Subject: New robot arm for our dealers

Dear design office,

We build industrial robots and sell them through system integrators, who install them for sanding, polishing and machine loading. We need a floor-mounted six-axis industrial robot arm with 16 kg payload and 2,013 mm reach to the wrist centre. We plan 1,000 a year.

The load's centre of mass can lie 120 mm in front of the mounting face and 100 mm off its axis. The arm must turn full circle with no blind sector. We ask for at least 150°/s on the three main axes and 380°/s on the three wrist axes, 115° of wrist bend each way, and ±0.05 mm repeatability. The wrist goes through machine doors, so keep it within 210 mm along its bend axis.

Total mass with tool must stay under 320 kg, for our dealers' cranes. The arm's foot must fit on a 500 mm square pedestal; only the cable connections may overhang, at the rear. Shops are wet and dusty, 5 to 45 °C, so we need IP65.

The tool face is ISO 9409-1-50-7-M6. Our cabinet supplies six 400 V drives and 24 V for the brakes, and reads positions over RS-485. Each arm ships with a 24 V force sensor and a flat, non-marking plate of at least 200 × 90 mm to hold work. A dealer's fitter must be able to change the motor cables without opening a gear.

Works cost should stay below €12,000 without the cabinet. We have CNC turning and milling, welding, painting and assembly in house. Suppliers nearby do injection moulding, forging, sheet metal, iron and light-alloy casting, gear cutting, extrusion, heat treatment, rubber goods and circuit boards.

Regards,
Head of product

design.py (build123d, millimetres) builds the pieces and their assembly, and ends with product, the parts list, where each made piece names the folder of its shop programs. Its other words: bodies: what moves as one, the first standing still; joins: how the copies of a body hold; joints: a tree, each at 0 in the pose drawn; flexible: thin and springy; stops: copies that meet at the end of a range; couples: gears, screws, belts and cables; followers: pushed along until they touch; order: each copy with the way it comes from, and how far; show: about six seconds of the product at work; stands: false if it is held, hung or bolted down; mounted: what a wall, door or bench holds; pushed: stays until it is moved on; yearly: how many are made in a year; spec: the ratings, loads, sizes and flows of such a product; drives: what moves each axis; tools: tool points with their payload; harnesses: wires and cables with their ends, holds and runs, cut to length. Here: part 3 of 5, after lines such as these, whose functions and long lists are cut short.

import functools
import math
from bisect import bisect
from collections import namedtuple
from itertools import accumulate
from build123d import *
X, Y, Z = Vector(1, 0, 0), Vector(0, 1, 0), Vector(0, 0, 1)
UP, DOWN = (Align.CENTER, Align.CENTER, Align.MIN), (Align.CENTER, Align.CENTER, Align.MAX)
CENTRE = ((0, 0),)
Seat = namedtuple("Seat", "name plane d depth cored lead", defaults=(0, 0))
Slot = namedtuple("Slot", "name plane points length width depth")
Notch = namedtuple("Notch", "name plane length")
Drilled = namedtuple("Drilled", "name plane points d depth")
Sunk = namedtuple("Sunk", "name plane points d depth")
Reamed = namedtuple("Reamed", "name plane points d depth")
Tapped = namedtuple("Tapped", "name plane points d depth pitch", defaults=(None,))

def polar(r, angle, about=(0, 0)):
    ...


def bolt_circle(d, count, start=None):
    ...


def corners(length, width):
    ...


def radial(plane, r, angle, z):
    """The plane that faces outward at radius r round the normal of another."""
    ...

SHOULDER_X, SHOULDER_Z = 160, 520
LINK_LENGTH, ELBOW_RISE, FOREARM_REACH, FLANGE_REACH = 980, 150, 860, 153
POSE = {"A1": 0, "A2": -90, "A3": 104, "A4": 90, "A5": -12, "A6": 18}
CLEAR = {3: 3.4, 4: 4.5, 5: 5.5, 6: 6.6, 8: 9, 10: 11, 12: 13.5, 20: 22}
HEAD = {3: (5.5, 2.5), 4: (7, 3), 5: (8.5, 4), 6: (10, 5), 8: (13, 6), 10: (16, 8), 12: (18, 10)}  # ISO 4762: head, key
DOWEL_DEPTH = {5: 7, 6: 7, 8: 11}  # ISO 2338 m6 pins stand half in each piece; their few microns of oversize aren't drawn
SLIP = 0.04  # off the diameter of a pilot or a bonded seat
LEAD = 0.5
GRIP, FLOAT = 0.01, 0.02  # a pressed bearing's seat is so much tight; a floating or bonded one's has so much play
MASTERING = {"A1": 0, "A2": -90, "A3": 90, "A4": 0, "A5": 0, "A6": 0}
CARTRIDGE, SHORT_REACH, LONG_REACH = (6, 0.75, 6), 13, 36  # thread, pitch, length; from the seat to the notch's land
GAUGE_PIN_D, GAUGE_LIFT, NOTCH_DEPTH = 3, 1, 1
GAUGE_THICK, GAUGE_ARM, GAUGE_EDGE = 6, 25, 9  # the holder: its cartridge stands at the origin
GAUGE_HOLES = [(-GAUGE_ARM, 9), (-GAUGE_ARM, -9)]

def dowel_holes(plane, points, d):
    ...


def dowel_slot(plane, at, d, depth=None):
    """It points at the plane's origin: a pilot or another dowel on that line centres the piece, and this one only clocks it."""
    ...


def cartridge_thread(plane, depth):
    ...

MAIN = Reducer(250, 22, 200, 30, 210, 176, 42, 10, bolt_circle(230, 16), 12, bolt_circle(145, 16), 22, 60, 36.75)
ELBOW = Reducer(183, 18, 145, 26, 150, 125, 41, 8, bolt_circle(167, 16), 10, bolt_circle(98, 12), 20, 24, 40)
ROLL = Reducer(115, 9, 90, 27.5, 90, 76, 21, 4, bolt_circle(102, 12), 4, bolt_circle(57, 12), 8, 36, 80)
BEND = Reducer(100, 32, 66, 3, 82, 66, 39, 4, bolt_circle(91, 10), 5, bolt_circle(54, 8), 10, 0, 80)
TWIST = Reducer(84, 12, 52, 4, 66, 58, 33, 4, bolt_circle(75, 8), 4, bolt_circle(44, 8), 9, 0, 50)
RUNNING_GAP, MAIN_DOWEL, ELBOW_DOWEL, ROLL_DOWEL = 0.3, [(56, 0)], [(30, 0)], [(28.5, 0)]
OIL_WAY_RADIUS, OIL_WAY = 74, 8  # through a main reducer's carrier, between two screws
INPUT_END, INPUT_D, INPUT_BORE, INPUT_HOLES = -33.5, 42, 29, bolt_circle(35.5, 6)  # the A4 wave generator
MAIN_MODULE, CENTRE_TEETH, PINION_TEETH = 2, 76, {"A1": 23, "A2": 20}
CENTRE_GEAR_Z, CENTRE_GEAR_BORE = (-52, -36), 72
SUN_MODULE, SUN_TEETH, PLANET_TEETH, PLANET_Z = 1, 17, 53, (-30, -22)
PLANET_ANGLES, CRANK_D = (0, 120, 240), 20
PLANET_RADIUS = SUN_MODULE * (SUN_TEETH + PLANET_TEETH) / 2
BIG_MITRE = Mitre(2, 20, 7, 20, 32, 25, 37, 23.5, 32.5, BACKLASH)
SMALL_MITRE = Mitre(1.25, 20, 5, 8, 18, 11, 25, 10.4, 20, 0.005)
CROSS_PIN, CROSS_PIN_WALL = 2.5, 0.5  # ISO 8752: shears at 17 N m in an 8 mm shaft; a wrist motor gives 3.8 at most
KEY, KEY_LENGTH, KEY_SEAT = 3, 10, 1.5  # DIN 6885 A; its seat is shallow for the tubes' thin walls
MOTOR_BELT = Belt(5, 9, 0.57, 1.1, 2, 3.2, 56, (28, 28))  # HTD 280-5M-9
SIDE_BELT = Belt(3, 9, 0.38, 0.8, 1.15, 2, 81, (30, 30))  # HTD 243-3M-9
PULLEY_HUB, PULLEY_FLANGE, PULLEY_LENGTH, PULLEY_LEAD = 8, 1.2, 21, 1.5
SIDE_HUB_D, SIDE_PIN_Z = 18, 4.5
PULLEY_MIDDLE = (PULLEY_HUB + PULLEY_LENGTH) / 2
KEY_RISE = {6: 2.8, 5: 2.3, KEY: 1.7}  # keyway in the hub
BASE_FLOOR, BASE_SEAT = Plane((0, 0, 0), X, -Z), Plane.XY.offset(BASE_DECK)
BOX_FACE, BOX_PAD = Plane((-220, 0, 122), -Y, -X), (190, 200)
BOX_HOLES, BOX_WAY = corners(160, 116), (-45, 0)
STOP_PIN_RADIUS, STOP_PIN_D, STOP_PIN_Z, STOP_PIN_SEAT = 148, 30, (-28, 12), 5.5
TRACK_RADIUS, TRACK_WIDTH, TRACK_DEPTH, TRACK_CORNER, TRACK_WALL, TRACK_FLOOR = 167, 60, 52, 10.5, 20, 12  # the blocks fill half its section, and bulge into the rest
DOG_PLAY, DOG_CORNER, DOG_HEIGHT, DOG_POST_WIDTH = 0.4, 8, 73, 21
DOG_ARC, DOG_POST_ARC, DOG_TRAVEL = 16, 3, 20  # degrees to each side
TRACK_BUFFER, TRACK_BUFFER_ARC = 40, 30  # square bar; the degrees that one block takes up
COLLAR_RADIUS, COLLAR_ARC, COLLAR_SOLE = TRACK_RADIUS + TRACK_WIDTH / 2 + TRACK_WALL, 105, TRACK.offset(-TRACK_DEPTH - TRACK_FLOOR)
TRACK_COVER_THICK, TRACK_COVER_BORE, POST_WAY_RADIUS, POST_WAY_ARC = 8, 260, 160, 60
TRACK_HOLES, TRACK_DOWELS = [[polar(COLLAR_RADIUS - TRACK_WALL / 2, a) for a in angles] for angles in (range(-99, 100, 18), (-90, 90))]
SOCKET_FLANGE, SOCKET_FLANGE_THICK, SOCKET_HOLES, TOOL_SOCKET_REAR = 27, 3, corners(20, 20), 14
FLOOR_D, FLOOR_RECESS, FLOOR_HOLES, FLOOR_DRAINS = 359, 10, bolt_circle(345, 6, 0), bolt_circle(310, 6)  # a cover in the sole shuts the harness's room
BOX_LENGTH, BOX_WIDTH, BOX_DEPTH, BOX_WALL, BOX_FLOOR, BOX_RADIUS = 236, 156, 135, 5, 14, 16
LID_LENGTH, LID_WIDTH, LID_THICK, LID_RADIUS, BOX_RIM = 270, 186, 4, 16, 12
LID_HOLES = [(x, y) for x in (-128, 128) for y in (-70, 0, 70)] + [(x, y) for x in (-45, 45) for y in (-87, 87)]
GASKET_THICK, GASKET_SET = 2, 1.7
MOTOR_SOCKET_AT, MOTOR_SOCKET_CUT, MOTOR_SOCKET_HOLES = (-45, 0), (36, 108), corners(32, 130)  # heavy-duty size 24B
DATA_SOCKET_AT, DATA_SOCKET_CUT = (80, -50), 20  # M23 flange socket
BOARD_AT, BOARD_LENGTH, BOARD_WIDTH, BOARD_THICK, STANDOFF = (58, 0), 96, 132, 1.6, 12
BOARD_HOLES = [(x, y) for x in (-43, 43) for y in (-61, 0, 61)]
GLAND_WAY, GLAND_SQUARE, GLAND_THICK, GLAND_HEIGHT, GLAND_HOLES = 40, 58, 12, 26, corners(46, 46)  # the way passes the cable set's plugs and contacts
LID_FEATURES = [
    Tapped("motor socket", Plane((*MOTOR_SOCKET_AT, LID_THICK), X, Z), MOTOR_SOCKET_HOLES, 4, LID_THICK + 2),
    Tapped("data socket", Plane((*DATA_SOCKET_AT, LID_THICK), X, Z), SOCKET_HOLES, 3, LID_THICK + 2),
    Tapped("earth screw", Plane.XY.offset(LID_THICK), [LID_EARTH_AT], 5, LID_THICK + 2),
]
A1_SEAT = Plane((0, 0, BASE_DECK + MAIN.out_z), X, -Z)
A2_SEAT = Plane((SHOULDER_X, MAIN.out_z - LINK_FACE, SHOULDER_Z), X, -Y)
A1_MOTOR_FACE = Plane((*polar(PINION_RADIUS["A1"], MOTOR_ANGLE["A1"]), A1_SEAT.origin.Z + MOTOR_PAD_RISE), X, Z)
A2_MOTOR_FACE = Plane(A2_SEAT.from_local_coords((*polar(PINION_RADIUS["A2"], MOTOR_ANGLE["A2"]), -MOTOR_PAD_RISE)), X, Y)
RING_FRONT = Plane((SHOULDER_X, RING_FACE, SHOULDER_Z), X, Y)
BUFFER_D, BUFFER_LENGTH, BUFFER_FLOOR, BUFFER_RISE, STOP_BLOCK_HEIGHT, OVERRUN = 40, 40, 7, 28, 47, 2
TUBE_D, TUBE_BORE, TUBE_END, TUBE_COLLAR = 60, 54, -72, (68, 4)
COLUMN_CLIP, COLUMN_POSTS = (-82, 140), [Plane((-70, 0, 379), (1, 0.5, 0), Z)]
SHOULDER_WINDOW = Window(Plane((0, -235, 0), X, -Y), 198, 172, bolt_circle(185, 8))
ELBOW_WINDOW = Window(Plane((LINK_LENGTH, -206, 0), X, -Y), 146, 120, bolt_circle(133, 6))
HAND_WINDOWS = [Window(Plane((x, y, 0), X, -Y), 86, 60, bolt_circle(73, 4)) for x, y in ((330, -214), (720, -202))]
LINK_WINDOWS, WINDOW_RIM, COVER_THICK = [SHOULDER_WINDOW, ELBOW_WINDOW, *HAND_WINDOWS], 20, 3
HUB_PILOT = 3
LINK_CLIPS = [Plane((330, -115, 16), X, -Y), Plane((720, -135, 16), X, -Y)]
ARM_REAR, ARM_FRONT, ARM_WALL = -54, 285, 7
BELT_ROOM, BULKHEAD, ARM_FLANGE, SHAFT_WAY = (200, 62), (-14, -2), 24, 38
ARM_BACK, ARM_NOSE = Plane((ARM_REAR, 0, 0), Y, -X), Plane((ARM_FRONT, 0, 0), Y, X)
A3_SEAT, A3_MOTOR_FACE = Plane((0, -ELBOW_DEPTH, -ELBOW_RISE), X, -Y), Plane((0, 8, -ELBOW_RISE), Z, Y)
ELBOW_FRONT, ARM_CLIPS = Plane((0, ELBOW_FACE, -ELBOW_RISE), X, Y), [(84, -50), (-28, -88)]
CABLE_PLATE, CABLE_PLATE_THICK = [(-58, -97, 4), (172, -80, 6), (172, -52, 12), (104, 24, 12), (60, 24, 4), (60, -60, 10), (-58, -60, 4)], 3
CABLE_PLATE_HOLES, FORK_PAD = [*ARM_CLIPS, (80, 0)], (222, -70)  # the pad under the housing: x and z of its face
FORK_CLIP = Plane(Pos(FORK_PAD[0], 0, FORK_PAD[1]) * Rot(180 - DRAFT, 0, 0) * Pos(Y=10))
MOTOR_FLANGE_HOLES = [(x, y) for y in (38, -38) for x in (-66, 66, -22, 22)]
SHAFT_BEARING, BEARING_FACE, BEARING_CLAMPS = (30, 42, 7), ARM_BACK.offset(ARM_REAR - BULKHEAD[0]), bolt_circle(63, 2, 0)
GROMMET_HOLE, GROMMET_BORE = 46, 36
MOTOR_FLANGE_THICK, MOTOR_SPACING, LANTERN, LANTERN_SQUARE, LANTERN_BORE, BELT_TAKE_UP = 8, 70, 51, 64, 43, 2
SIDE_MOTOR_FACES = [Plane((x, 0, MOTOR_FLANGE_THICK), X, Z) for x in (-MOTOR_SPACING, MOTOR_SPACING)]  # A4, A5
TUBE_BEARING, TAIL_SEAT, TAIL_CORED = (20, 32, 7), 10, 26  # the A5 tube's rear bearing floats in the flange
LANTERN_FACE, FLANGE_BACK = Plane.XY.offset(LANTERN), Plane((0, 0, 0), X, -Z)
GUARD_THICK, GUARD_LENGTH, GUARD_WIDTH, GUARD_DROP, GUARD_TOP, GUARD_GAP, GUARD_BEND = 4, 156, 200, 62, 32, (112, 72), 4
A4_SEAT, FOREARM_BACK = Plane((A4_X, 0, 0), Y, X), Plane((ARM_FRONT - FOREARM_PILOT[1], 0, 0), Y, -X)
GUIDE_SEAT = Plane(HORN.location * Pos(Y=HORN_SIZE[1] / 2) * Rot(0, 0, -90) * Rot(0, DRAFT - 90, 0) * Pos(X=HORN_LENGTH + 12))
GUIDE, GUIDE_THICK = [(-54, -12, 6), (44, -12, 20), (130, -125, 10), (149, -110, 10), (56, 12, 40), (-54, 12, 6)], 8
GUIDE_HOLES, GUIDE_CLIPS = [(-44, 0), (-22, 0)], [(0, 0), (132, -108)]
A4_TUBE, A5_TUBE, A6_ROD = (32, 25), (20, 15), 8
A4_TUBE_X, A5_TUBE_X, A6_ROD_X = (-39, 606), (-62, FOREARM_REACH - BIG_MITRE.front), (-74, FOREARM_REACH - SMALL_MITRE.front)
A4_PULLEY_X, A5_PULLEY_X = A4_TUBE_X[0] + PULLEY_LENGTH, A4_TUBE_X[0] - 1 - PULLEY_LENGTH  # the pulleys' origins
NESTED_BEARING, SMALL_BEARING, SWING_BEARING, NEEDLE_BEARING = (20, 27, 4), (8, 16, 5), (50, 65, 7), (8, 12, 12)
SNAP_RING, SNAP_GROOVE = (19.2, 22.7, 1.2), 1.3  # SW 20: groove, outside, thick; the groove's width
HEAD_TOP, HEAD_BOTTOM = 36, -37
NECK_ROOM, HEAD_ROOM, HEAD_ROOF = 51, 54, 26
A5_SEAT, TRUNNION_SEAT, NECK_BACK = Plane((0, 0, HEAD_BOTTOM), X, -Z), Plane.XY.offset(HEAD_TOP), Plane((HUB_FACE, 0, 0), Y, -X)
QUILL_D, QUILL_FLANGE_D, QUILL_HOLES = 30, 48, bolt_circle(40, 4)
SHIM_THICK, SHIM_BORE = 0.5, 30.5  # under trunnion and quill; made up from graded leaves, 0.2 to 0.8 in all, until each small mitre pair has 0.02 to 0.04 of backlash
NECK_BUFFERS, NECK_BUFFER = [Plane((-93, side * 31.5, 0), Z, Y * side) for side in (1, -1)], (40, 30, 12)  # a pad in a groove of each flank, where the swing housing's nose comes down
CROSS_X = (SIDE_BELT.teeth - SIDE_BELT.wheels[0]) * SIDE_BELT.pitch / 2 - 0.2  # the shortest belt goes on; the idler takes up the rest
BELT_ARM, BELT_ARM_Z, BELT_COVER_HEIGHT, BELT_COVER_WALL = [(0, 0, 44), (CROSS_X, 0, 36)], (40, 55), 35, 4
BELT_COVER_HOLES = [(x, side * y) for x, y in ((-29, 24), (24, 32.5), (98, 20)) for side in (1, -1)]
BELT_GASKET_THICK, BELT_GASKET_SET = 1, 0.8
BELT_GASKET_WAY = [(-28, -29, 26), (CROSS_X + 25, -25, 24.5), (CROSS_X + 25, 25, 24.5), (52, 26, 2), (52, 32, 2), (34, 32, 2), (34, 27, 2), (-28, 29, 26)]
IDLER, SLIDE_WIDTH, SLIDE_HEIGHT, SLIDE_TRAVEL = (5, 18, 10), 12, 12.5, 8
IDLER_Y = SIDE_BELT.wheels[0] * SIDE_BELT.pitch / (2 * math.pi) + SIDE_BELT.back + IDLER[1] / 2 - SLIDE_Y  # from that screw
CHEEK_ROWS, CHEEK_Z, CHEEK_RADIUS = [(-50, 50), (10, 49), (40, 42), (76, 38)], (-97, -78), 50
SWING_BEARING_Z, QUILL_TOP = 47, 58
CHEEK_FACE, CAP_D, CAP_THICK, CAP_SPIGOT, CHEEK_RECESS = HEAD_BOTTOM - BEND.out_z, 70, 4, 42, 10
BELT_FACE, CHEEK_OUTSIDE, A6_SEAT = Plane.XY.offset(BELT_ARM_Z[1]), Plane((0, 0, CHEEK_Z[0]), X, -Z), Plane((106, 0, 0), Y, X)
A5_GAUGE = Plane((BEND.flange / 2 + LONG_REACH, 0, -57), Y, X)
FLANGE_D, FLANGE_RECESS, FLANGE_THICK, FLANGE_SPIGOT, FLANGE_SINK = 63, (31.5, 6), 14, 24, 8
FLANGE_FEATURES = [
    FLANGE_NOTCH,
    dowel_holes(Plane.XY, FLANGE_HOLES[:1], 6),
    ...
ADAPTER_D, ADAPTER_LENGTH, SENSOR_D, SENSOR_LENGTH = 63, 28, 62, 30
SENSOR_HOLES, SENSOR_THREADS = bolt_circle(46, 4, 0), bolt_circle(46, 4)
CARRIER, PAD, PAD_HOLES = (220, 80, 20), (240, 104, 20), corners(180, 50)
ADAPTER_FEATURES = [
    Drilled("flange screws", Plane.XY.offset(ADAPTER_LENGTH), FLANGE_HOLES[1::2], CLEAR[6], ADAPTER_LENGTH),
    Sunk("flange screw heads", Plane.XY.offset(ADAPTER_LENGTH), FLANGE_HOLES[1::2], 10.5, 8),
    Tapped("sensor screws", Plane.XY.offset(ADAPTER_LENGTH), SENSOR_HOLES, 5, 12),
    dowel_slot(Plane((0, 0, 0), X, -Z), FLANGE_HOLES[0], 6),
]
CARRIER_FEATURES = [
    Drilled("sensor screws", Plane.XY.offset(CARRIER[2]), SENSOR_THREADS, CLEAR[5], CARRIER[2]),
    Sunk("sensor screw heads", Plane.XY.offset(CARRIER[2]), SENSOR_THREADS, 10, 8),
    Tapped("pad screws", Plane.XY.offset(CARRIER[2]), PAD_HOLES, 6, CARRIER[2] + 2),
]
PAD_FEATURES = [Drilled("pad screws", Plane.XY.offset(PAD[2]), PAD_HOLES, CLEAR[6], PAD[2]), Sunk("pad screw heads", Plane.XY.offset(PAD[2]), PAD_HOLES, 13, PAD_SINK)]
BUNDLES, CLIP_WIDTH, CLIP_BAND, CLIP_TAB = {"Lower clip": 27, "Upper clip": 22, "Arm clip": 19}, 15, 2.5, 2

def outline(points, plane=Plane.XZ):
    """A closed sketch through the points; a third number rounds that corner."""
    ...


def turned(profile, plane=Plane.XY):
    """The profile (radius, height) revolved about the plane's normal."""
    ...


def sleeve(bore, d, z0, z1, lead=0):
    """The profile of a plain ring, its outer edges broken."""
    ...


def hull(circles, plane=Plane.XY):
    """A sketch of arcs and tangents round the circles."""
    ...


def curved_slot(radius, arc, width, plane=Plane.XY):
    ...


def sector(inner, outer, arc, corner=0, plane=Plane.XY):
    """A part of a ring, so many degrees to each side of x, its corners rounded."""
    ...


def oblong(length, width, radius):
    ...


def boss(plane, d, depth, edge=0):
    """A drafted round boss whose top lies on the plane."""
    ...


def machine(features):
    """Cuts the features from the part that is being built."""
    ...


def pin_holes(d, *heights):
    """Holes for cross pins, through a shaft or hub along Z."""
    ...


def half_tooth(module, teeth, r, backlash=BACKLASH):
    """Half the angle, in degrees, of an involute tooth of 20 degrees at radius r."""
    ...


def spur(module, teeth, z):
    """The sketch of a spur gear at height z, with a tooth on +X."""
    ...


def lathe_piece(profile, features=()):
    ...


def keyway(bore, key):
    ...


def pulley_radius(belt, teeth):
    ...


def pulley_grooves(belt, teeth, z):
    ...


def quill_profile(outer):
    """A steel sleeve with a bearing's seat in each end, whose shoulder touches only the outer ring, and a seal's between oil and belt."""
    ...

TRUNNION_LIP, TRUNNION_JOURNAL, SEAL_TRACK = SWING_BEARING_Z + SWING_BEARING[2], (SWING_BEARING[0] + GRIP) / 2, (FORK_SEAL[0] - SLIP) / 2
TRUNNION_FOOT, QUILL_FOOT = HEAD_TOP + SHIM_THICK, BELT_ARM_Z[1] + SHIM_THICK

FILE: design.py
TRUNNION = quill_profile([(SEAL_TRACK - LEAD, TRUNNION_FOOT), (SEAL_TRACK, TRUNNION_FOOT + 3 * LEAD), (SEAL_TRACK, SWING_BEARING_Z - LEAD), (TRUNNION_JOURNAL, SWING_BEARING_Z),
                          (TRUNNION_JOURNAL, TRUNNION_LIP), (27, TRUNNION_LIP), (27, QUILL_TOP)])
QUILL = quill_profile([(QUILL_FLANGE_D / 2, QUILL_FOOT), (QUILL_FLANGE_D / 2, QUILL_TOP)])
TRUNNION_FEATURES = [Drilled("screws", Plane.XY.offset(QUILL_TOP), QUILL_HOLES, CLEAR[4], QUILL_TOP - TRUNNION_FOOT)]
QUILL_FEATURES = [Drilled("screws", Plane.XY.offset(QUILL_TOP), QUILL_HOLES, CLEAR[4], QUILL_TOP - QUILL_FOOT)]


def make_trunnion():
    return lathe_piece(TRUNNION, TRUNNION_FEATURES)


def make_quill():
    return lathe_piece(QUILL, QUILL_FEATURES)


# The bush centres the cheek on the A5 output before its screws go in; the cap hides them.
CAP_SINK, CAP_BOSS = 6, 30
CHEEK_BUSH = sleeve(CLEAR[5], CAP_SPIGOT - SLIP / 2, CHEEK_Z[0] - CHEEK_FACE - 3, -CHEEK_RECESS, LEAD)
CHEEK_CAP = [(CLEAR[5] / 2, -CHEEK_RECESS), (CAP_BOSS / 2, -CHEEK_RECESS), (CAP_BOSS / 2, -CAP_THICK), (CAP_D / 2 - 0.3, -CAP_THICK),
             (CAP_D / 2 - 0.3, -1), (CAP_D / 2 - 6, 0), (5, 0), (5, -CAP_SINK), (CLEAR[5] / 2, -CAP_SINK)]


def make_cheek_bush():
    return lathe_piece(CHEEK_BUSH)


def make_cheek_cap():
    return lathe_piece(CHEEK_CAP)


TOOL_FLANGE = [(0, -FLANGE_THICK - 2.5), (FLANGE_SPIGOT / 2 - LEAD, -FLANGE_THICK - 2.5), ((FLANGE_SPIGOT - SLIP) / 2, -FLANGE_THICK - 2), ((FLANGE_SPIGOT - SLIP) / 2, -FLANGE_THICK),
               *sleeve(FLANGE_RECESS[0] + 2 * LEAD, FLANGE_D, -FLANGE_THICK, 0, LEAD)[1:], (FLANGE_RECESS[0] / 2, -LEAD), (FLANGE_RECESS[0] / 2, -FLANGE_RECESS[1]), (0, -FLANGE_RECESS[1])]


def make_tool_flange():
    return lathe_piece(TOOL_FLANGE, FLANGE_FEATURES)


ADAPTER = [(0, -4), (FLANGE_RECESS[0] / 2 - LEAD, -4), ((FLANGE_RECESS[0] - SLIP) / 2, LEAD - 4), ((FLANGE_RECESS[0] - SLIP) / 2, 0), *sleeve(0, ADAPTER_D, 0, ADAPTER_LENGTH, LEAD)[1:]]


def make_tool_adapter():
    return lathe_piece(ADAPTER, ADAPTER_FEATURES)


# ---- Milled and sheet pieces

PLATE_CORNER = 6


DOG_FOOT = TRACK_DEPTH - DOG_PLAY


def dog_foot():
    half = (TRACK_WIDTH - DOG_PLAY) / 2
    return sector(TRACK_RADIUS - half, TRACK_RADIUS + half, DOG_ARC, DOG_CORNER)


def dog_post(more=0):
    return curved_slot(STOP_PIN_RADIUS, DOG_POST_ARC, DOG_POST_WIDTH + 2 * more)


def make_stop_dog():
    """The column's pin pushes it along its greased track, which lets A1 pass a full turn."""
    with BuildPart() as dog:
        extrude(dog_foot(), DOG_FOOT)
        extrude(dog_post(), DOG_HEIGHT)
    return dog.part


BUFFER_CHORD = polar(TRACK_RADIUS, TRACK_BUFFER_ARC / 2)  # a block's distance from A1, and half its length


def make_track_buffer():
    """Its mitred ends point at the axis."""
    distance, half = BUFFER_CHORD
    with BuildPart() as buffer:
        extrude(outline([(x * (1 + y / distance), y) for x, y in corners(2 * half, TRACK_BUFFER)], Plane.XY), TRACK_BUFFER / 2, both=True)
    return buffer.part


TRACK_COVER_TOP = Plane.XY.offset(TRACK_COVER_THICK)
TRACK_COVER_FEATURES = [Notch("A1 notch", Plane(TRACK_COVER_TOP.location * Pos(X=(POST_WAY_RADIUS + COLLAR_RADIUS) / 2)), COLLAR_RADIUS - POST_WAY_RADIUS + 10),
                        Reamed("dowel", TRACK_COVER_TOP, TRACK_DOWELS[:1], 6, TRACK_COVER_THICK + 1), dowel_slot(TRACK_COVER_TOP, TRACK_DOWELS[1], 6, TRACK_COVER_THICK + 1)]


def track_cover_blank():
    with BuildSketch() as blank:
        add(sector(TRACK_COVER_BORE / 2, COLLAR_RADIUS + 3, COLLAR_ARC, 10))
        add(sector(100, POST_WAY_RADIUS, POST_WAY_ARC, PLATE_CORNER), mode=Mode.SUBTRACT)
        with Locations(*TRACK_HOLES):
            Circle(CLEAR[8] / 2, mode=Mode.SUBTRACT)
    return blank.sketch


def make_track_cover():
    """It keeps the dog and the buffers down in their track."""
    with BuildPart() as cover:
        extrude(track_cover_blank(), TRACK_COVER_THICK)
        machine(TRACK_COVER_FEATURES)
    return cover.part


def make_wrist_buffer():
    with BuildPart() as buffer:
        Box(*NECK_BUFFER, align=UP)
    return buffer.part


SLIDE, SLIDE_TOP = [(0, 0, SLIDE_WIDTH / 2), (IDLER_Y, 0, SLIDE_WIDTH / 2)], Plane.XY.offset(SLIDE_HEIGHT)
SLIDE_FEATURES = [Slot("slot", SLIDE_TOP, [(SLIDE_TRAVEL / 2, 0)], SLIDE_TRAVEL + CLEAR[5], CLEAR[5], SLIDE_HEIGHT + 0.5), Tapped("idler screw", SLIDE_TOP, [(IDLER_Y, 0)], 5, SLIDE_HEIGHT + 1)]


def make_idler_slide():
    """Pushed in and clamped by its screw, it tensions the side belt. It is drawn at its slack end"""
    with BuildPart() as slide:
        extrude(hull(SLIDE), SLIDE_HEIGHT)
        machine(SLIDE_FEATURES)
    return slide.part


def tool_plate(size, features):
    with BuildPart() as plate:
        extrude(hull(oblong(*size[:2], PLATE_CORNER)), size[2])
        machine(features)
    return plate.part


def make_tool_carrier():
    return tool_plate(CARRIER, CARRIER_FEATURES)


def make_tool_pad():
    return tool_plate(PAD, PAD_FEATURES)


Blank = namedtuple("Blank", "thickness rim openings")  # rim and each opening: circles (x, y, radius) that it wraps


def round_holes(points, d):
    return [[(x, y, d / 2)] for x, y in points]


def window_cover(w, *more):
    return Blank(COVER_THICK, [(0, 0, w.d / 2)], [*round_holes(w.holes, CLEAR[5]), *more])


LID = Blank(LID_THICK, oblong(LID_LENGTH, LID_WIDTH, LID_RADIUS), [*round_holes(LID_HOLES, CLEAR[5]), *round_holes([DATA_SOCKET_AT], DATA_SOCKET_CUT),
                                                                  [(x + MOTOR_SOCKET_AT[0], y, r) for x, y, r in oblong(*MOTOR_SOCKET_CUT, 3)]])
GASKET = Blank(GASKET_THICK, LID.rim, [*round_holes(LID_HOLES, CLEAR[5]), oblong(BOX_LENGTH, BOX_WIDTH, BOX_RADIUS)])
HUB_COVER, HAND_COVER = window_cover(SHOULDER_WINDOW), window_cover(HAND_WINDOWS[0])
ELBOW_COVER = window_cover(ELBOW_WINDOW, *round_holes(CENTRE, GROMMET_HOLE))
FLOOR_COVER = Blank(COVER_THICK, [(0, 0, FLOOR_D / 2)], [*round_holes(FLOOR_HOLES, CLEAR[6]), *round_holes(FLOOR_DRAINS, 8)])
MESH_SHIM = Blank(SHIM_THICK, [(0, 0, QUILL_FLANGE_D / 2)], [*round_holes(QUILL_HOLES, CLEAR[4]), *round_holes(CENTRE, SHIM_BORE)])
GAUGE_HOLDER = Blank(GAUGE_THICK, [(x, y, GAUGE_EDGE) for x, y in (*CENTRE, *GAUGE_HOLES)], [])
GAUGE_FEATURES = [cartridge_thread(Plane.XY.offset(GAUGE_THICK), GAUGE_THICK + 2), Drilled("screws", Plane.XY.offset(GAUGE_THICK), GAUGE_HOLES, 4.1, GAUGE_THICK)]


def sheet_piece(blank, features=()):
    with BuildPart() as piece:
        with BuildSketch():
            for circles, mode in [(blank.rim, Mode.ADD), *[(opening, Mode.SUBTRACT) for opening in blank.openings]]:
                if len(circles) > 1:
                    add(hull(circles), mode=mode)
                else:
                    with Locations(circles[0][:2]):
                        Circle(circles[0][2], mode=mode)
        extrude(amount=blank.thickness)
        machine(features)
    return piece.part


def make_box_lid():
    return sheet_piece(LID, LID_FEATURES)


def make_lid_gasket():
    return sheet_piece(GASKET)


def make_belt_gasket():
    with BuildPart() as gasket:
        add(sheet_piece(Blank(BELT_GASKET_THICK, BELT_ARM, round_holes(BELT_COVER_HOLES, CLEAR[4]))))
        extrude(outline(BELT_GASKET_WAY, Plane.XY), BELT_GASKET_THICK, mode=Mode.SUBTRACT)
    return gasket.part


def make_mesh_shim():
    return sheet_piece(MESH_SHIM)


def make_floor_cover():
    return sheet_piece(FLOOR_COVER)


def make_hub_cover():
    return sheet_piece(HUB_COVER)


def make_elbow_cover():
    """One of two halves, which close round the harness."""
    with BuildPart() as half:
        add(sheet_piece(ELBOW_COVER))
        split(bisect_by=Plane.XZ.offset(0.15))
    return half.part


def make_hand_cover():
    return sheet_piece(HAND_COVER)


def make_cable_plate():
    with BuildPart() as plate:
        extrude(outline(CABLE_PLATE, Plane.XY), CABLE_PLATE_THICK)
        machine([Drilled("clip screws", Plane.XY.offset(CABLE_PLATE_THICK), CABLE_PLATE_HOLES, CLEAR[6], CABLE_PLATE_THICK)])
    return plate.part


GUIDE_THREADS = [Tapped("clip screws", Plane.XY.offset(GUIDE_THICK), GUIDE_CLIPS, 6, GUIDE_THICK + 2)]


def guide_blank():
    with BuildSketch() as blank:
        add(outline(GUIDE, Plane.XY))
        with Locations(*GUIDE_HOLES):
            Circle(CLEAR[6] / 2, mode=Mode.SUBTRACT)
    return blank.sketch


def make_harness_guide():
    with BuildPart() as guide:
        extrude(guide_blank(), GUIDE_THICK)
        machine(GUIDE_THREADS)
    return guide.part


def make_gauge_holder():
    return sheet_piece(GAUGE_HOLDER, GAUGE_FEATURES)


def make_resolver_board():
    with BuildPart() as board:
        with BuildSketch():
            Rectangle(BOARD_LENGTH, BOARD_WIDTH)
            with Locations(*BOARD_HOLES):
                Circle(1.6, mode=Mode.SUBTRACT)
        extrude(amount=BOARD_THICK)
    return board.part


GUARD_EYE, RELIEF_HOLE, TOOL_CABLE_D = (88, GUARD_WIDTH / 2 - 14), 14, 4  # the hole passes the tool cable's M8 plug
GUARD_TAB, GUARD_HOLES = GUARD_DROP - GUARD_TOP, [(y, GUARD_DROP - z) for y, z in MOTOR_FLANGE_HOLES[:2]]


def make_motor_guard():
    """A tray under the wrist motors' plugs, hung on two tabs."""
    with BuildPart() as guard:
        extrude(outline([(0, GUARD_TAB), (0, 0, GUARD_BEND + GUARD_THICK), (GUARD_LENGTH, 0), (GUARD_LENGTH, GUARD_THICK),
                         (GUARD_THICK, GUARD_THICK, GUARD_BEND), (GUARD_THICK, GUARD_TAB)]), GUARD_WIDTH / 2, both=True)
        fillet(guard.edges().filter_by(Axis.Z).group_by(Axis.X)[-1], 2 * PLATE_CORNER)
        extrude(hull(oblong(2 * GUARD_GAP[1], GUARD_GAP[0], 2 * PLATE_CORNER)), GUARD_TAB, mode=Mode.SUBTRACT)
        machine([Drilled("screws", Plane.YZ.offset(GUARD_THICK), GUARD_HOLES, CLEAR[5], GUARD_THICK), Drilled("strain relief", Plane.XY.offset(GUARD_THICK), [GUARD_EYE], RELIEF_HOLE, GUARD_THICK)])
    return guard.part


# ---- Bought units

def seal_groove(d, cord, z):
    """The groove of an O-ring in a pilot."""
    return turned(sleeve(o_ring_bore(d, cord), d + 1, z - 0.7 * cord, z + 0.7 * cord))


def o_ring_bore(d, cord):
    return d - 2 * cord + 1


def o_ring(d, cord):
    with BuildPart() as ring:
        Torus((o_ring_bore(d, cord) + cord) / 2, cord / 2)
    return ring.part


def socket_mouths(m):
    """The power and the resolver socket of a motor; both look toward its flange."""
    return [(side * (m.socket / 2 + 4), m.square / 2 + m.socket / 2 + 3, m.length - 1.6 * m.socket) for side in (-1, 1)]


def motor_case(m):
    cap = 0.4 * m.square
    with BuildPart() as case:
        extrude(hull(oblong(m.square, m.square, m.square / 14)), m.flange)
        with BuildSketch():
            RegularPolygon(m.square / 2, 8, major_radius=False, rotation=22.5)
        extrude(amount=m.length)
        chamfer(case.faces().sort_by(Axis.Z)[-1].edges(), m.square / 40)
        for z in (m.flange + cap / 3, m.length - cap):  # seams of end shield, stator and resolver cap
            with BuildSketch(Plane.XY.offset(z)):
                Rectangle(m.square + 2, m.square + 2)
                RegularPolygon(m.square / 2 - 1, 8, major_radius=False, rotation=22.5, mode=Mode.SUBTRACT)
            extrude(amount=1.5, mode=Mode.SUBTRACT)
        add(turned(sleeve(0, m.pilot, -m.spigot, 1, LEAD)))
        add(turned(sleeve(0, m.square / 4, m.length - 3, m.length * 1.06, 2)))  # cap over the shaft's end, for turning it by hand
        for x, y, z in socket_mouths(m):
            add(turned([(0, 1), (m.socket / 2 - 2, 1), (m.socket / 2 - 2, 0), (m.socket / 2, 0), (m.socket / 2, 1.5 * m.socket, m.socket / 3), (0, 1.5 * m.socket)], Plane((x, y, z), X, Z)))
            with Locations((x, m.square / 2 + 2, z + m.socket)):
                Box(0.8 * m.socket, m.socket / 2, 0.4 * m.socket)
        add(turned(rotor_profile(m, RUNNING_GAP)), mode=Mode.SUBTRACT)
        if m.spigot > 4:
            add(seal_groove(m.pilot, 2, -3.2), mode=Mode.SUBTRACT)
        machine([Drilled("screws", Plane.XY.offset(m.flange), m.holes, m.hole, m.flange)])
    return case.part


def rotor_profile(m, gap=0):
    journal, core, shaft = m.shaft / 2 + 3 + gap, 0.27 * m.square + gap, (m.shaft - SLIP / 2) / 2
    low, high, end = 0.3 * m.square - gap, m.length - 0.8 * m.square + gap, m.length - 8 + gap
    return [(0, -m.tip), (shaft - LEAD, -m.tip), (shaft, LEAD - m.tip), (shaft, -m.collar), (journal, -m.collar), (journal, low), (core, low), (core, high), (journal, high), (journal, end), (0, end)]


def shaft_thread(m):
    return [Tapped("shaft end", Plane((0, 0, -m.tip), X, -Z), CENTRE, 6, 19)] if m.key == 6 else []


def motor_rotor(m):
    with BuildPart() as rotor:
        revolve(outline(rotor_profile(m)), Axis.Z)
        extrude(hull([(2 + m.key / 2 - m.tip, 0, (m.key - SLIP) / 2), (-m.collar - 2 - m.key / 2, 0, (m.key - SLIP) / 2)], Plane((0, 0, 0), Z, X)).moved(Pos(X=5)), key_top(m) - 5)
        machine(shaft_thread(m))
    return rotor.part


def key_top(m):
    return m.shaft / 2 + KEY_RISE[m.key] - 0.3


def output_profile(unit, gap=0):
    """The output with the inner race of its bearing. A cycloidal unit's carrier runs through the whole case."""
    r, top = (unit.out_d - SLIP / 2) / 2 + gap, unit.out_z
    low = {MAIN: -MAIN.depth, ELBOW: PLANET_Z[1] + 1}.get(unit, top - 18) - gap
    return [(unit.bore / 2 * (not gap), low), (r, low), (r, top - 15 - gap), (r + 2, top - 15 - gap), (r + 2, top - 9 + gap), (r, top - 9 + gap), (r, top - LEAD), (r - LEAD, top), (unit.bore / 2 * (not gap), top)]


def reducer_case(unit):
    top = unit.out_z - {MAIN: 5, ELBOW: 5, ROLL: HUB_PILOT + 1}.get(unit, 3)
    with BuildPart() as case:
        revolve(outline([(0, -unit.depth), (unit.pilot / 2 - 1, -unit.depth), ((unit.pilot - SLIP) / 2, 1 - unit.depth), ((unit.pilot - SLIP) / 2, 0),
                         *sleeve(unit.body, unit.flange, 0, unit.thick, LEAD)[1:], (unit.body / 2, top - 1), (unit.body / 2 - 1, top), (0, top)]), Axis.Z)
        revolve(outline(output_profile(unit, RUNNING_GAP)), Axis.Z, mode=Mode.SUBTRACT)
        if unit in (MAIN, ELBOW):
            Cylinder(unit.out_d / 2 + 1, unit.depth, align=DOWN, mode=Mode.SUBTRACT)
            add(seal_groove(unit.pilot, 3, -8), mode=Mode.SUBTRACT)
        else:
            revolve(outline(wave_profile(unit, RUNNING_GAP)), Axis.Z, mode=Mode.SUBTRACT)
        if unit is BEND:
            add(turned(sleeve(0, HEAD_ROOM, -unit.depth, 1)), mode=Mode.SUBTRACT)
            machine([Notch("A5 notch", radial(Plane.XY, unit.flange / 2, -MASTERING["A5"], HEAD_BOTTOM - A5_GAUGE.origin.Z), 10)])
        if unit is TWIST:
            machine([Notch("A6 notch", radial(Plane.XY, unit.body / 2, 180 + MASTERING["A6"], top), 20)])
        machine([Drilled("screws", Plane.XY.offset(unit.thick), unit.holes, CLEAR[unit.screw], unit.thick)])
    return case.part


def output_threads(unit):
    face = Plane.XY.offset(unit.out_z)
    return [Tapped("output", face, unit.out_holes, unit.out_screw, unit.out_thread)] + [Tapped("cap", face.offset(-3), CENTRE, 5, 9)] * (unit is BEND)


def reducer_output(unit):
    recess = {MAIN: (TUBE_COLLAR[0] + 0.5, TUBE_COLLAR[1]), BEND: (CAP_SPIGOT, 3), TWIST: (FLANGE_SPIGOT, 3)}.get(unit)
    with BuildPart() as output:
        revolve(outline(output_profile(unit)), Axis.Z)
        if recess:
            machine([Seat("recess", Plane.XY.offset(unit.out_z), *recess)])
        if unit is MAIN:
            revolve(outline(centre_gear_hub(RUNNING_GAP)), Axis.Z, mode=Mode.SUBTRACT)
            machine([dowel_holes(Plane.XY.offset(unit.out_z), MAIN_DOWEL, 8), Drilled("oil way", Plane.XY.offset(unit.out_z), [(OIL_WAY_RADIUS, 0)], OIL_WAY, unit.out_z + unit.depth)])
        if unit is ROLL:
            machine([dowel_holes(Plane.XY.offset(unit.out_z), ROLL_DOWEL, 5)])
        if unit is ELBOW:
            add(turned(sleeve(0, unit.bore + 2, unit.out_z - 6, unit.out_z - 1)))  # sealing cap
            machine([dowel_holes(Plane.XY.offset(unit.out_z), ELBOW_DOWEL, 8)])
            with Locations(*[polar(PLANET_RADIUS, a) for a in PLANET_ANGLES]):
                add(turned(crank_profile(RUNNING_GAP)), mode=Mode.SUBTRACT)
        machine(output_threads(unit))
    return output.part


def centre_gear_hub(gap=0):
    bore = CENTRE_GEAR_BORE / 2 * (not gap)
    return [(bore, CENTRE_GEAR_Z[1]), (44 + gap, CENTRE_GEAR_Z[1]), (44 + gap, -22 - gap), (50 + gap, -22 - gap), (50 + gap, gap - 10), (bore, gap - 10)]


def make_centre_gear():
    with BuildPart() as gear:
        extrude(spur(MAIN_MODULE, CENTRE_TEETH, CENTRE_GEAR_Z[0]), CENTRE_GEAR_Z[1] - CENTRE_GEAR_Z[0])
        Cylinder(CENTRE_GEAR_BORE / 2, -CENTRE_GEAR_Z[0], align=DOWN, mode=Mode.SUBTRACT)
        revolve(outline(centre_gear_hub()), Axis.Z)
    return gear.part


def crank_profile(gap=0):
    r = CRANK_D / 2 + gap
    return [(0, PLANET_Z[1]), (r, PLANET_Z[1]), (r, -10 - gap), (r + 3, -10 - gap), (r + 3, 6 + gap), (r, 6 + gap), (r, 14 + gap), (0, 14 + gap)]


def make_crank_gear():
    with BuildPart() as gear:
        extrude(spur(SUN_MODULE, PLANET_TEETH, PLANET_Z[0]), PLANET_Z[1] - PLANET_Z[0])
        revolve(outline(crank_profile()), Axis.Z)
    return gear.part


def mitre_blank(m):
    """A mitre gear without its tooth gaps: the cones' apex is the origin."""
    pitch, half = m.module * m.teeth / 2, math.sqrt(0.5)
    toe = 1 - m.face * half / pitch
    tip, root = [(pitch + h * m.module * half, pitch - h * m.module * half) for h in (1, -1.7)]
    dish = [(root[0] * toe - 2.5, m.front), (root[0] * toe - 2.5, root[1] * toe), (root[0] * toe, root[1] * toe)] if m.front > root[1] * toe + 1 else [(2 * pitch * toe - m.front, m.front)]
    web = [(root[0] - m.module * 1.5, root[1] + m.module * 1.5), (m.hub / 2, root[1] + m.module * 1.5)] if root[0] - m.hub / 2 > m.module * 1.5 else [(m.hub / 2, 2 * pitch - m.hub / 2)]
    return [(m.bore / 2, m.front), *dish, (tip[0] * toe, tip[1] * toe), tip, *web, (m.hub / 2, m.back - 1), (m.step / 2, m.back - 1), (m.step / 2, m.back), (m.bore / 2 + 0.3, m.back), (m.bore / 2, m.back - 0.3)]


def mitre_gap(m):
    """Half a tooth gap on the back cone, as (across, above the pitch cone): three points of the flank, then the root."""
    teeth = m.teeth * math.sqrt(2)
    radius = m.module * teeth / 2
    flank = [polar(radius + h * m.module, 180 / teeth - half_tooth(m.module, teeth, radius + h * m.module, m.backlash)) for h in (1.3, 0.2, -0.85)]
    return [(across, high - radius) for high, across in flank] + [(0, -1.3 * m.module)]

def mitre_gear(m):
    """One of a matched pair with ground Zerol teeth, for 12 m/s in oil. The teeth are drawn straight"""
    cone = m.module * m.teeth / math.sqrt(2)
    *flank, root = mitre_gap(m)
    with BuildPart() as gap:
        for share in (0.5, 1.2):
            right = [(share * a, share * b) for a, b in flank]
            left = [(-a, b) for a, b in right]
            with BuildSketch(Plane((0, 0, 0), -Y, (1, 0, 1)).offset(share * cone)):
                with BuildLine():
                    ThreePointArc(*right)
                    ThreePointArc(right[2], (0, share * root[1]), left[2])
                    ThreePointArc(*left)
                    Line(left[0], right[0])
                make_face()
        loft(ruled=True)
    with BuildPart() as gear:
        revolve(outline(mitre_blank(m)), Axis.Z)
        with PolarLocations(0, m.teeth, 180 / m.teeth):
            add(gap.part, mode=Mode.SUBTRACT)
        machine(pin_holes(m.hub, m.pin_z))
    return gear.part


# A mitre gear's apex lies this far along the z of the reducer that it drives.
WAVE_INPUTS = {BEND: (BIG_MITRE, HEAD_BOTTOM), TWIST: (SMALL_MITRE, CROSS_X - A6_SEAT.origin.X)}


def wave_profile(unit, gap=0):
    """A wave generator on its input shaft."""
    cam = 0.36 * unit.body + gap
    if unit is ROLL:
        bore, shaft = INPUT_BORE / 2 * (not gap), unit.bore / 2 - 0.5 + gap
        return [(bore, INPUT_END), (INPUT_D / 2, INPUT_END), (INPUT_D / 2, -28), (shaft, -28), (shaft, -18 - gap), (cam, -18 - gap), (cam, gap - 8), (shaft, gap - 8), (shaft, unit.out_z + 1), (bore, unit.out_z + 1)]
    mitre, apex = WAVE_INPUTS[unit]
    shaft, collar = (mitre.bore - SLIP / 2) / 2 + gap, mitre.step / 2 + gap
    return [(0, apex + mitre.front), (shaft, apex + mitre.front), (shaft, apex + mitre.back), (collar, apex + mitre.back), (collar, 6 - gap), (cam, 6 - gap), (cam, unit.out_z - 18.5 + gap), (0, unit.out_z - 18.5 + gap)]


ROLL_INPUT_THREADS = [Tapped("input", Plane((0, 0, INPUT_END), X, -Z), INPUT_HOLES, 3, 6)]


def wave_generator(unit):
    return lathe_piece(wave_profile(unit), ROLL_INPUT_THREADS if unit is ROLL else pin_holes(WAVE_INPUTS[unit][0].bore, WAVE_INPUTS[unit][1] + WAVE_INPUTS[unit][0].pin_z))


def bearing_ring(size, outer):
    """The outer ring is drawn with its balls and seals, which reach into the inner ring's race."""
    bore, d, width = size
    split_at = (bore + 0.32 * (d - bore)) / 2
    gap = 0.06 * outer
    race = [(split_at + gap, 0.3 * outer), (split_at + gap, 0.3 * width + gap), (split_at - 0.3 + gap, 0.3 * width + gap), (split_at - 0.3 + gap, 0.7 * width - gap), (split_at + gap, 0.7 * width - gap), (split_at + gap, width - 0.3 * outer)]
    land = (d - 0.3 * (d - bore)) / 2
    seat = [((d if outer else bore) / 2, z) for z in (width, 0)]
    return lathe_piece(race + ([(land, width - 0.3), (land, width), *seat, (land, 0), (land, 0.3)] if outer else seat))


def make_needle_bearing():
    bore, d, width = NEEDLE_BEARING
    return lathe_piece(sleeve(bore + FLOAT, d, 0, width, 0.3))


def stock_pulley(belt, bore, hub, flanged=True):
    """hub: its profile, up to the teeth. The small pulleys are pinned, the large ones keyed."""
    r, low, high = pulley_radius(belt, belt.wheels[0]), PULLEY_HUB + PULLEY_FLANGE * flanged, PULLEY_LENGTH - PULLEY_FLANGE * flanged
    rim = [(r + 2, PULLEY_HUB), (r + 2, low), (r, low), (r, high), (r + 2, high), (r + 2, PULLEY_LENGTH)] if flanged else sleeve(bore, 2 * r, low, high, PULLEY_LEAD)[1:-1]
    with BuildPart() as pulley:
        revolve(outline([(bore / 2, hub[0][1]), *hub, *rim, (bore / 2, PULLEY_LENGTH)]), Axis.Z)
        extrude(pulley_grooves(belt, belt.wheels[0], low), high - low, mode=Mode.SUBTRACT)
        if belt is SIDE_BELT:
            machine(pin_holes(SIDE_HUB_D, SIDE_PIN_Z))
        else:
            extrude(keyway(bore, KEY), PULLEY_LENGTH, both=True, mode=Mode.SUBTRACT)
    return pulley.part


def make_a4_pulley():
    end = A4_PULLEY_X - BULKHEAD[0]  # it bears on the shaft bearing's inner ring
    return stock_pulley(MOTOR_BELT, SHAFT_BEARING[0], [(17.5, end), (19, end + 3), (19, PULLEY_HUB)])


def make_a5_pulley():
    end = A5_TUBE_X[0] + TUBE_BEARING[2] - A5_PULLEY_X
    return stock_pulley(MOTOR_BELT, TUBE_BEARING[0], [(12.5, end), (12.5, PULLEY_HUB)])


def side_pulley(flanged):
    return stock_pulley(SIDE_BELT, A6_ROD, [(SIDE_HUB_D / 2, 0), (SIDE_HUB_D / 2, PULLEY_HUB)], flanged)


def along_belt(belt, span, tooth, out=0):
    """The point so many teeth along the belt, clockwise from the top of the first pulley, and out from its pitch line."""
    r1, r2 = [n * belt.pitch / (2 * math.pi) for n in belt.wheels]
    lean = math.asin((r1 - r2) / span)
    run, bend = span * math.cos(lean), r2 * (math.pi - 2 * lean)
    s = tooth % belt.teeth * (2 * run + bend + r1 * (math.pi + 2 * lean)) / belt.teeth
    share = min(s / run, 1, max(2 + (bend - s) / run, 0))
    turn = min(max(s - run, 0), bend) / r2 + max(s - 2 * run - bend, 0) / r1
    return polar(r1 + share * (r2 - r1) + out, 90 - math.degrees(lean + turn), (share * span, 0))


def toothed_belt(belt, span):
    flank = [(-0.45, 0), (-0.36, 0.55), (-0.15, 0.95), (0.15, 0.95), (0.36, 0.55), (0.45, 0)]
    with BuildPart() as loop:
        extrude(hull([(x, 0, pulley_radius(belt, n) + belt.land + belt.back) for x, n in zip((0, span), belt.wheels)]), belt.width / 2, both=True)
        inside = [along_belt(belt, span, k + a * belt.groove / belt.pitch, -belt.land - b * belt.tooth) for k in range(belt.teeth) for a, b in flank]
        extrude(Face(Wire.make_polygon(inside)), belt.width, both=True, mode=Mode.SUBTRACT)
    return loop.part


def hexagon_socket(key, top, depth):
    with BuildPart() as socket:
        with BuildSketch(Plane.XY.offset(top)):
            RegularPolygon(key / 2, 6, major_radius=False)
        extrude(amount=-depth)
    return socket.part


def cap_screw(d, length):
    head, key = HEAD[d]
    with BuildPart() as screw:
        revolve(outline([(0, -length), (0.44 * d, -length), (d / 2, 0.06 * d - length), (d / 2, 0), (head / 2, 0), (head / 2, 0.9 * d), (head / 2 - 0.1 * d, d), (0, d)]), Axis.Z)
        add(hexagon_socket(key, d, 0.55 * d), mode=Mode.SUBTRACT)
    return screw.part


def grub(d, length):
    """A set screw or a taper plug."""
    with BuildPart() as screw:
        revolve(outline(sleeve(0, d, -length, 0, d / 10)), Axis.Z)
        add(hexagon_socket(d / 2, 0, 0.5 * length), mode=Mode.SUBTRACT)
    return screw.part


def dowel(d):
    return lathe_piece(sleeve(0, d, 0, 2 * DOWEL_DEPTH[d] - 2, LEAD))


def spring_pin(length):
    with BuildPart() as pin:
        revolve(outline(sleeve(CROSS_PIN - 2 * CROSS_PIN_WALL, CROSS_PIN, -length, 0, CROSS_PIN_WALL / 2), Plane.YZ), Axis.Z, 345)
    return pin.part


def make_key():
    with BuildPart() as key:
        with BuildSketch():
            SlotOverall(KEY_LENGTH, KEY)
        extrude(amount=KEY)
        chamfer(key.faces().filter_by(Axis.Z).edges(), 0.2)
    return key.part


def make_standoff():
    with BuildPart() as standoff:
        add(hexagon_socket(5.5, STANDOFF, STANDOFF))
        Cylinder(1.5, 6, align=DOWN)
        add(turned(sleeve(0, 3, STANDOFF - 7, STANDOFF)), mode=Mode.SUBTRACT)
    return standoff.part


def lip_seal(bore, d, width):
    """Its back lies on z = 0, and its lip looks toward the oil. The section is in shares of its height and width."""
    shares = [(0.18, 0), (0.93, 0), (1, 0.1), (1, 1), (0.72, 1), (0.72, 0.28), (0.24, 0.28), (0.3, 0.94), (0.18, 0.94), (-0.02, 0.72), (0.16, 0.28)]
    return lathe_piece([((bore + across * (d - bore)) / 2, along * width) for across, along in shares])


def cartridge(reach):
    """Its spring holds the gauge pin off the land."""
    (d, _, length), tip, pin = CARTRIDGE, GAUGE_LIFT - reach, GAUGE_PIN_D / 2
    return lathe_piece([(0, tip), (0.3, tip), (pin, tip + 2), (pin, -length), (d / 2, -length), (d / 2, 0), (4.5, 0), (4.5, 7, 1), (0, 7)])


def make_stop_buffer():
    return lathe_piece([(CLEAR[8] / 2, 0), (BUFFER_D / 2, 0), (BUFFER_D / 2 - 2, BUFFER_LENGTH, 3), (7, BUFFER_LENGTH), (7, BUFFER_FLOOR), (CLEAR[8] / 2, BUFFER_FLOOR)])


def washer(bore, d, thick):
    return lathe_piece(sleeve(bore, d, 0, thick))


def make_snap_ring():
    with BuildPart() as ring:
        revolve(outline(sleeve(*SNAP_RING[:2], (SNAP_GROOVE - SNAP_RING[2]) / 2, (SNAP_GROOVE + SNAP_RING[2]) / 2)), Axis.Z, 340)
    return ring.part


def grommet(hole, bore, panel, lip):
    waist, rim = hole / 2, hole / 2 + lip
    return lathe_piece([(bore / 2, -lip, lip - 1), (rim, -lip), (rim, 0), (waist, 0), (waist, panel), (rim, panel), (rim, panel + lip), (bore / 2, panel + lip, lip - 1)])


def make_strain_relief():
    bore, waist = TOOL_CABLE_D / 2, RELIEF_HOLE / 2
    return lathe_piece([(bore, -2), (waist + 2, -2), (waist + 2, 0), (waist, 0), (waist, GUARD_THICK), (waist + 0.7, GUARD_THICK), (waist - 2, GUARD_THICK + 7), (bore, GUARD_THICK + 7)])


def make_lower_gland():
    """Its two halves, drawn as one, close round the bundle and squeeze their gel between the cores"""
    with BuildPart() as gland:
        extrude(hull(oblong(GLAND_SQUARE, GLAND_SQUARE, PLATE_CORNER)), GLAND_THICK)
        add(boss(Plane.XY.offset(GLAND_HEIGHT), GLAND_WAY + 4, GLAND_HEIGHT, 3))
        machine([Drilled("bore", Plane.XY.offset(GLAND_HEIGHT), CENTRE, BUNDLES["Lower clip"], GLAND_HEIGHT), Drilled("screws", Plane.XY.offset(GLAND_THICK), GLAND_HOLES, CLEAR[4], GLAND_THICK)])
    return gland.part


def clip_eye(bundle):
    return 0, bundle / 2 + 9, bundle / 2 + CLIP_BAND


def p_clip(bundle):
    _, y, z = clip_eye(bundle)
    with BuildPart() as clip:
        with BuildSketch(Plane.YZ):
            with Locations((y, z)):
                Circle(z)
            with Locations((y / 2 - 4, CLIP_TAB / 2)):
                Rectangle(y + 8, CLIP_TAB)
            with Locations((y, z)):
                Circle(bundle / 2, mode=Mode.SUBTRACT)
        extrude(amount=CLIP_WIDTH / 2, both=True)
        Cylinder(CLEAR[6] / 2, 3 * CLIP_TAB, mode=Mode.SUBTRACT)
    return clip.part


SOCKET_REAR = 18  # both sockets' contacts end this far behind the lid's face
MOTOR_PINS = [(8 * (k % 4) - 12, 8 * (k // 4) - 44) for k in range(46)]
EARTH_TERMINALS = [(x, y) for y in (-50, 50) for x in (-12, -6, 0, 6, 12)]  # on the frame, whose contact makes first
DATA_PINS, SHELL_TAG = bolt_circle(11, 6), (0, -9)


def make_motor_socket():
    with BuildPart() as socket:
        extrude(hull(oblong(44, 142, 5)), 5)
        extrude(hull(oblong(42, 120, 5)), 28)
        extrude(hull(oblong(MOTOR_SOCKET_CUT[0] - 2, MOTOR_SOCKET_CUT[1] - 2, 3)), -SOCKET_REAR)
        extrude(hull(oblong(*MOTOR_SOCKET_CUT, 3), Plane.XY.offset(28)), -10, mode=Mode.SUBTRACT)
        with Locations(*[(0, y, 17) for y in (-40, 40)]):  # pins for the hood's levers
            Cylinder(3.5, 54, rotation=(0, 90, 0))
        machine([Drilled("screws", Plane.XY.offset(5), MOTOR_SOCKET_HOLES, CLEAR[4], 5), Sunk("contacts", Plane.XY.offset(18), MOTOR_PINS, 3, 6),
                 Sunk("earth terminals", Plane((0, 0, -SOCKET_REAR), X, -Z), EARTH_TERMINALS, 2.5, 6)])
    return socket.part


def flange_socket(profile, features=()):
    with BuildPart() as socket:
        extrude(hull(oblong(SOCKET_FLANGE, SOCKET_FLANGE, 3)), SOCKET_FLANGE_THICK)
        revolve(outline(profile), Axis.Z)
        machine([Drilled("screws", Plane.XY.offset(SOCKET_FLANGE_THICK), SOCKET_HOLES, CLEAR[3], SOCKET_FLANGE_THICK), *features])
    return socket.part


def make_data_socket():
    return flange_socket([(0, -SOCKET_REAR), (9.5, -SOCKET_REAR), (9.5, 1), (11, 1), (11, 21), (9.5, 21), (9.5, 9), (0, 9)], [Sunk("contacts", Plane.XY.offset(9), DATA_PINS, 2, 5)])


def make_tool_socket():
    return flange_socket([(0, -TOOL_SOCKET_REAR), (8, -TOOL_SOCKET_REAR), (8, 1), (6, 1), (6, 15), (4.5, 15), (4.5, 6), (0, 6)])


SENSOR_FACE = Plane.XY.offset(SENSOR_LENGTH)
SENSOR_TAPS, SENSOR_OUTLET = [Tapped("tool side", SENSOR_FACE, SENSOR_THREADS, 5, 10)], radial(Plane.XY, SENSOR_D / 2 + 10, -170, SENSOR_LENGTH / 3)


def make_force_sensor():
    with BuildPart() as sensor:
        revolve(outline(sleeve(0, SENSOR_D, 0, SENSOR_LENGTH, 1)), Axis.Z)
        add(boss(SENSOR_OUTLET, 10, 12, 2))
        machine([*SENSOR_TAPS, Drilled("screws", SENSOR_FACE, SENSOR_HOLES, CLEAR[5], SENSOR_LENGTH), Sunk("screw heads", SENSOR_FACE, SENSOR_HOLES, 10, 10)])
    return sensor.part


# ---- Where the links stand

ROBOT = Rot(0, 0, 180)
COLUMN = ROBOT * Rot(0, 0, POSE["A1"])
LINK = COLUMN * Pos(SHOULDER_X, 0, SHOULDER_Z) * Rot(0, POSE["A2"], 0)
ARM = LINK * Pos(LINK_LENGTH, 0, 0) * Rot(0, POSE["A3"], 0) * Pos(0, 0, ELBOW_RISE)
WRIST = ARM * Pos(FOREARM_REACH, 0, 0) * Rot(POSE["A4"] - 90, 0, 0)
SWING = WRIST * Rot(0, 0, POSE["A5"])
FLANGE = SWING * Plane.YZ.offset(FLANGE_REACH).location * Rot(0, 0, POSE["A6"])
OVER = Rot(180, 0, 0)

UNIT = {"A1": COLUMN * A1_SEAT.location, "A2": COLUMN * A2_SEAT.location, "A3": ARM * A3_SEAT.location,
        "A4": ARM * A4_SEAT.location, "A5": WRIST * A5_SEAT.location, "A6": SWING * A6_SEAT.location}
REAR, ALONG_ARM, ALONG_WRIST = ARM * ARM_BACK.location, ARM * Plane.YZ.location, WRIST * Plane.YZ.location
MOTOR = {"A1": COLUMN * A1_MOTOR_FACE.location, "A2": COLUMN * A2_MOTOR_FACE.location, "A3": ARM * A3_MOTOR_FACE.location,
         "A4": REAR * SIDE_MOTOR_FACES[0].location, "A5": REAR * SIDE_MOTOR_FACES[1].location, "A6": REAR * LANTERN_FACE.location}
BOX, FLOOR_SEAT = ROBOT * BOX_FACE.location, ROBOT * BASE_FLOOR.offset(-FLOOR_RECESS).location
BOARD, GLAND = BOX * Pos(*BOARD_AT, BOX_FLOOR + STANDOFF), BOX * Pos(*BOX_WAY, BOX_FLOOR)
LID_FACE = BOX * Pos(Z=BOX_DEPTH + GASKET_SET + LID_THICK)
GUARD = ARM * Pos(ARM_REAR - MOTOR_FLANGE_THICK, 0, -GUARD_DROP) * Rot(0, 0, 180)
SENSOR = FLANGE * Pos(Z=ADAPTER_LENGTH)
TOOL = SENSOR * Pos(Z=SENSOR_LENGTH)


def point(frame, *at):
    return (frame * Pos(*at)).position


def way(frame, direction=Z):
    return point(frame, direction) - frame.position


def bearing_of(frame, target):
    """The angle about the frame's z at which a point lies."""
    local = Plane(frame).to_local_coords(target)
    return math.degrees(math.atan2(local.Y, local.X))


def aimed(frame, target, more=0):
    """The frame, turned about its z until its x points at the target."""
    return frame * Rot(0, 0, bearing_of(frame, target) + more)


def meshed(frame, mate, mitre):
    """A mitre gear's frame, turned so that its teeth lie in its mate's gaps."""
    return aimed(frame, point(mate, Z), bearing_of(mate, point(frame, Z)) + 180 / mitre.teeth)


def belted(frame, belt_frame, belt, span, second=False):
    """A pulley's frame, turned so that a groove meets a tooth of the belt."""
    return aimed(frame, point(belt_frame, *along_belt(belt, span, round(span / belt.pitch + belt.wheels[1] / 4) if second else -(belt.wheels[0] // 4)), 0))


# The wrist's drive trains, clocked tooth to gap
A4_BELT = ALONG_ARM * Pos(Z=A4_PULLEY_X - PULLEY_MIDDLE) * Rot(0, 0, 180)
A5_BELT = ALONG_ARM * Pos(Z=A5_PULLEY_X + PULLEY_MIDDLE)
A6_BELT = SWING * Pos(Z=QUILL_TOP + 1 + PULLEY_MIDDLE)
A4_SHAFT, A5_SHAFT = [belted(ALONG_ARM, belt, MOTOR_BELT, MOTOR_SPACING) for belt in (A4_BELT, A5_BELT)]
CROSS_1, CROSS_2 = belted(SWING, A6_BELT, SIDE_BELT, CROSS_X), belted(SWING * Pos(X=CROSS_X), A6_BELT, SIDE_BELT, CROSS_X, True)
A5_GEAR = A5_SHAFT * Pos(Z=FOREARM_REACH) * OVER
A6_GEAR = meshed(ALONG_WRIST * OVER, CROSS_1, SMALL_MITRE)
A6_SHAFT = A6_GEAR * OVER * Pos(Z=-FOREARM_REACH)
INPUT = {"A5": meshed(WRIST * OVER, A5_GEAR, BIG_MITRE), "A6": meshed(SWING * Plane.YZ.offset(CROSS_X).location, CROSS_2, SMALL_MITRE)}
ROTOR = {"A1": aimed(MOTOR["A1"], UNIT["A1"].position), "A2": aimed(MOTOR["A2"], UNIT["A2"].position), "A3": aimed(MOTOR["A3"], point(LINK, 2 * LINK_LENGTH, 0, 0)),
         "A4": belted(MOTOR["A4"], A4_BELT, MOTOR_BELT, MOTOR_SPACING, True), "A5": belted(MOTOR["A5"], A5_BELT, MOTOR_BELT, MOTOR_SPACING, True),
         "A6": aimed(MOTOR["A6"], point(A6_SHAFT, X))}
ELBOW_CARRIER = aimed(UNIT["A3"], point(LINK, 2 * LINK_LENGTH, 0, 0))
CLIPS = {"column": COLUMN * RING_FRONT.location * Pos(*COLUMN_CLIP) * Rot(0, 0, 180), "lower link": LINK * LINK_CLIPS[0].location * Rot(0, 0, 180),
         "upper link": LINK * LINK_CLIPS[1].location * Rot(0, 0, 180), "fork": ARM * FORK_CLIP.location * Rot(0, 0, 50),
         **{name: ARM * GUIDE_SEAT.location * Pos(*at, GUIDE_THICK) * Rot(0, 0, turn) for name, at, turn in zip(("crossing", "elbow"), GUIDE_CLIPS, (180, 90))},
         **{name: ARM * ELBOW_FRONT.location * Pos(*at, CABLE_PLATE_THICK) * Rot(0, 0, turn) for name, at, turn in zip(("arm front", "arm rear"), ARM_CLIPS, (180, 0))}}


# ---- Order of assembly. Each step also records its copies' places, bodies and joins.
# Screws and plugs go in with sealing thread locker, and machined joints and covers with liquid gasket

PLACES, BODIES, JOINS, CLAMPS = {}, {"base": []}, [], {}


def fit(piece, on, *places, come=Z, travel=60, join=None, **more):
    """Fits copies of a piece to a body. They come from that side of their own frame."""
    first = len(PLACES.setdefault(piece, [])) + 1
    names = [f"{piece}-{first + k}" for k in range(len(places))]
    PLACES[piece] += places
    BODIES.setdefault(on, []).extend(names)
    JOINS.extend([name, *join] for name in names if join)
    return {"put": names, **(more or {"from": way(places[0], come), "travel": travel})}


def last(piece):
    return f"{piece}-{len(PLACES[piece])}"


def together(first, *others):
    return {**first, "put": [name for step in (first, *others) for name in step["put"]]}


def group(name, frame, travel, *steps, come=Z):
    return {"group": name, "steps": list(steps)}, {"put": ["@" + name], "from": way(frame, come), "travel": travel}


def screws(d, length, on, frame, points=CENTRE, height=0):
    return fit(f"Screw M{d}x{length}", on, *[frame * Pos(x, y, height) for x, y in points], travel=length + 2)


def washers(d, on, frame, points=CENTRE, height=0):
    return fit(f"Washer M{d}", on, *[frame * Pos(x, y, height) for x, y in points], travel=15)


def dowels(d, on, copy, frame, points):
    return fit(f"Dowel {d}", on, *[frame * Pos(x, y, 1 - DOWEL_DEPTH[d]) for x, y in points], travel=20, join=(copy, "press"))


def pinned(on, hub, frame, z, length=16, top=None):
    """A spring pin across a hub and its shaft. top: how far from the axis it begins."""
    return fit(f"Spring pin {length}", on, frame * radial(Plane.XY, top or length / 2, 0, z).location, travel=length + 3, join=(last(hub), "press"))


def keyed(on, shaft, frame, seat, out=None):
    """out: the way along the shaft by which the key comes into a housing."""
    place = frame * seat.plane.location * Pos(*seat.points[0], -seat.depth)
    return fit("Key", on, place, join=(shaft, "glue"), **({"path": [way(place) * 4, out * 60]} if out else {"travel": 6}))


def bearing(name, frame, housing, shaft, come=Z):
    """housing, shaft: each ring's body; then, unless it floats, the copy that holds it and how. On stock shafting it is bonded with retaining compound."""
    return together(*[fit(f"{name} {ring} ring", on, frame, come=come, travel=40, join=join) for ring, (on, *join) in (("outer", housing), ("inner", shaft))])


def mitre(m, on, frame, on_tube=False):
    name = "Big mitre gear" if m is BIG_MITRE else "Small mitre gear"
    gear = fit(name, on, frame, come=-Z, travel=30)
    if on_tube:  # a short pin through each wall leaves the bore to the rod
        return gear, *[pinned(on, name, frame * Rot(0, 0, a), m.pin_z, 8, A5_TUBE[1] / 2 + 8) for a in (0, 180)]
    return gear, pinned(on, name, frame, m.pin_z, m.hub - 2)


def plugs(on, frame, planes, piece="Oil plug"):
    return [fit(piece, on, frame * p.offset(-0.5).location, travel=15) for p in planes]
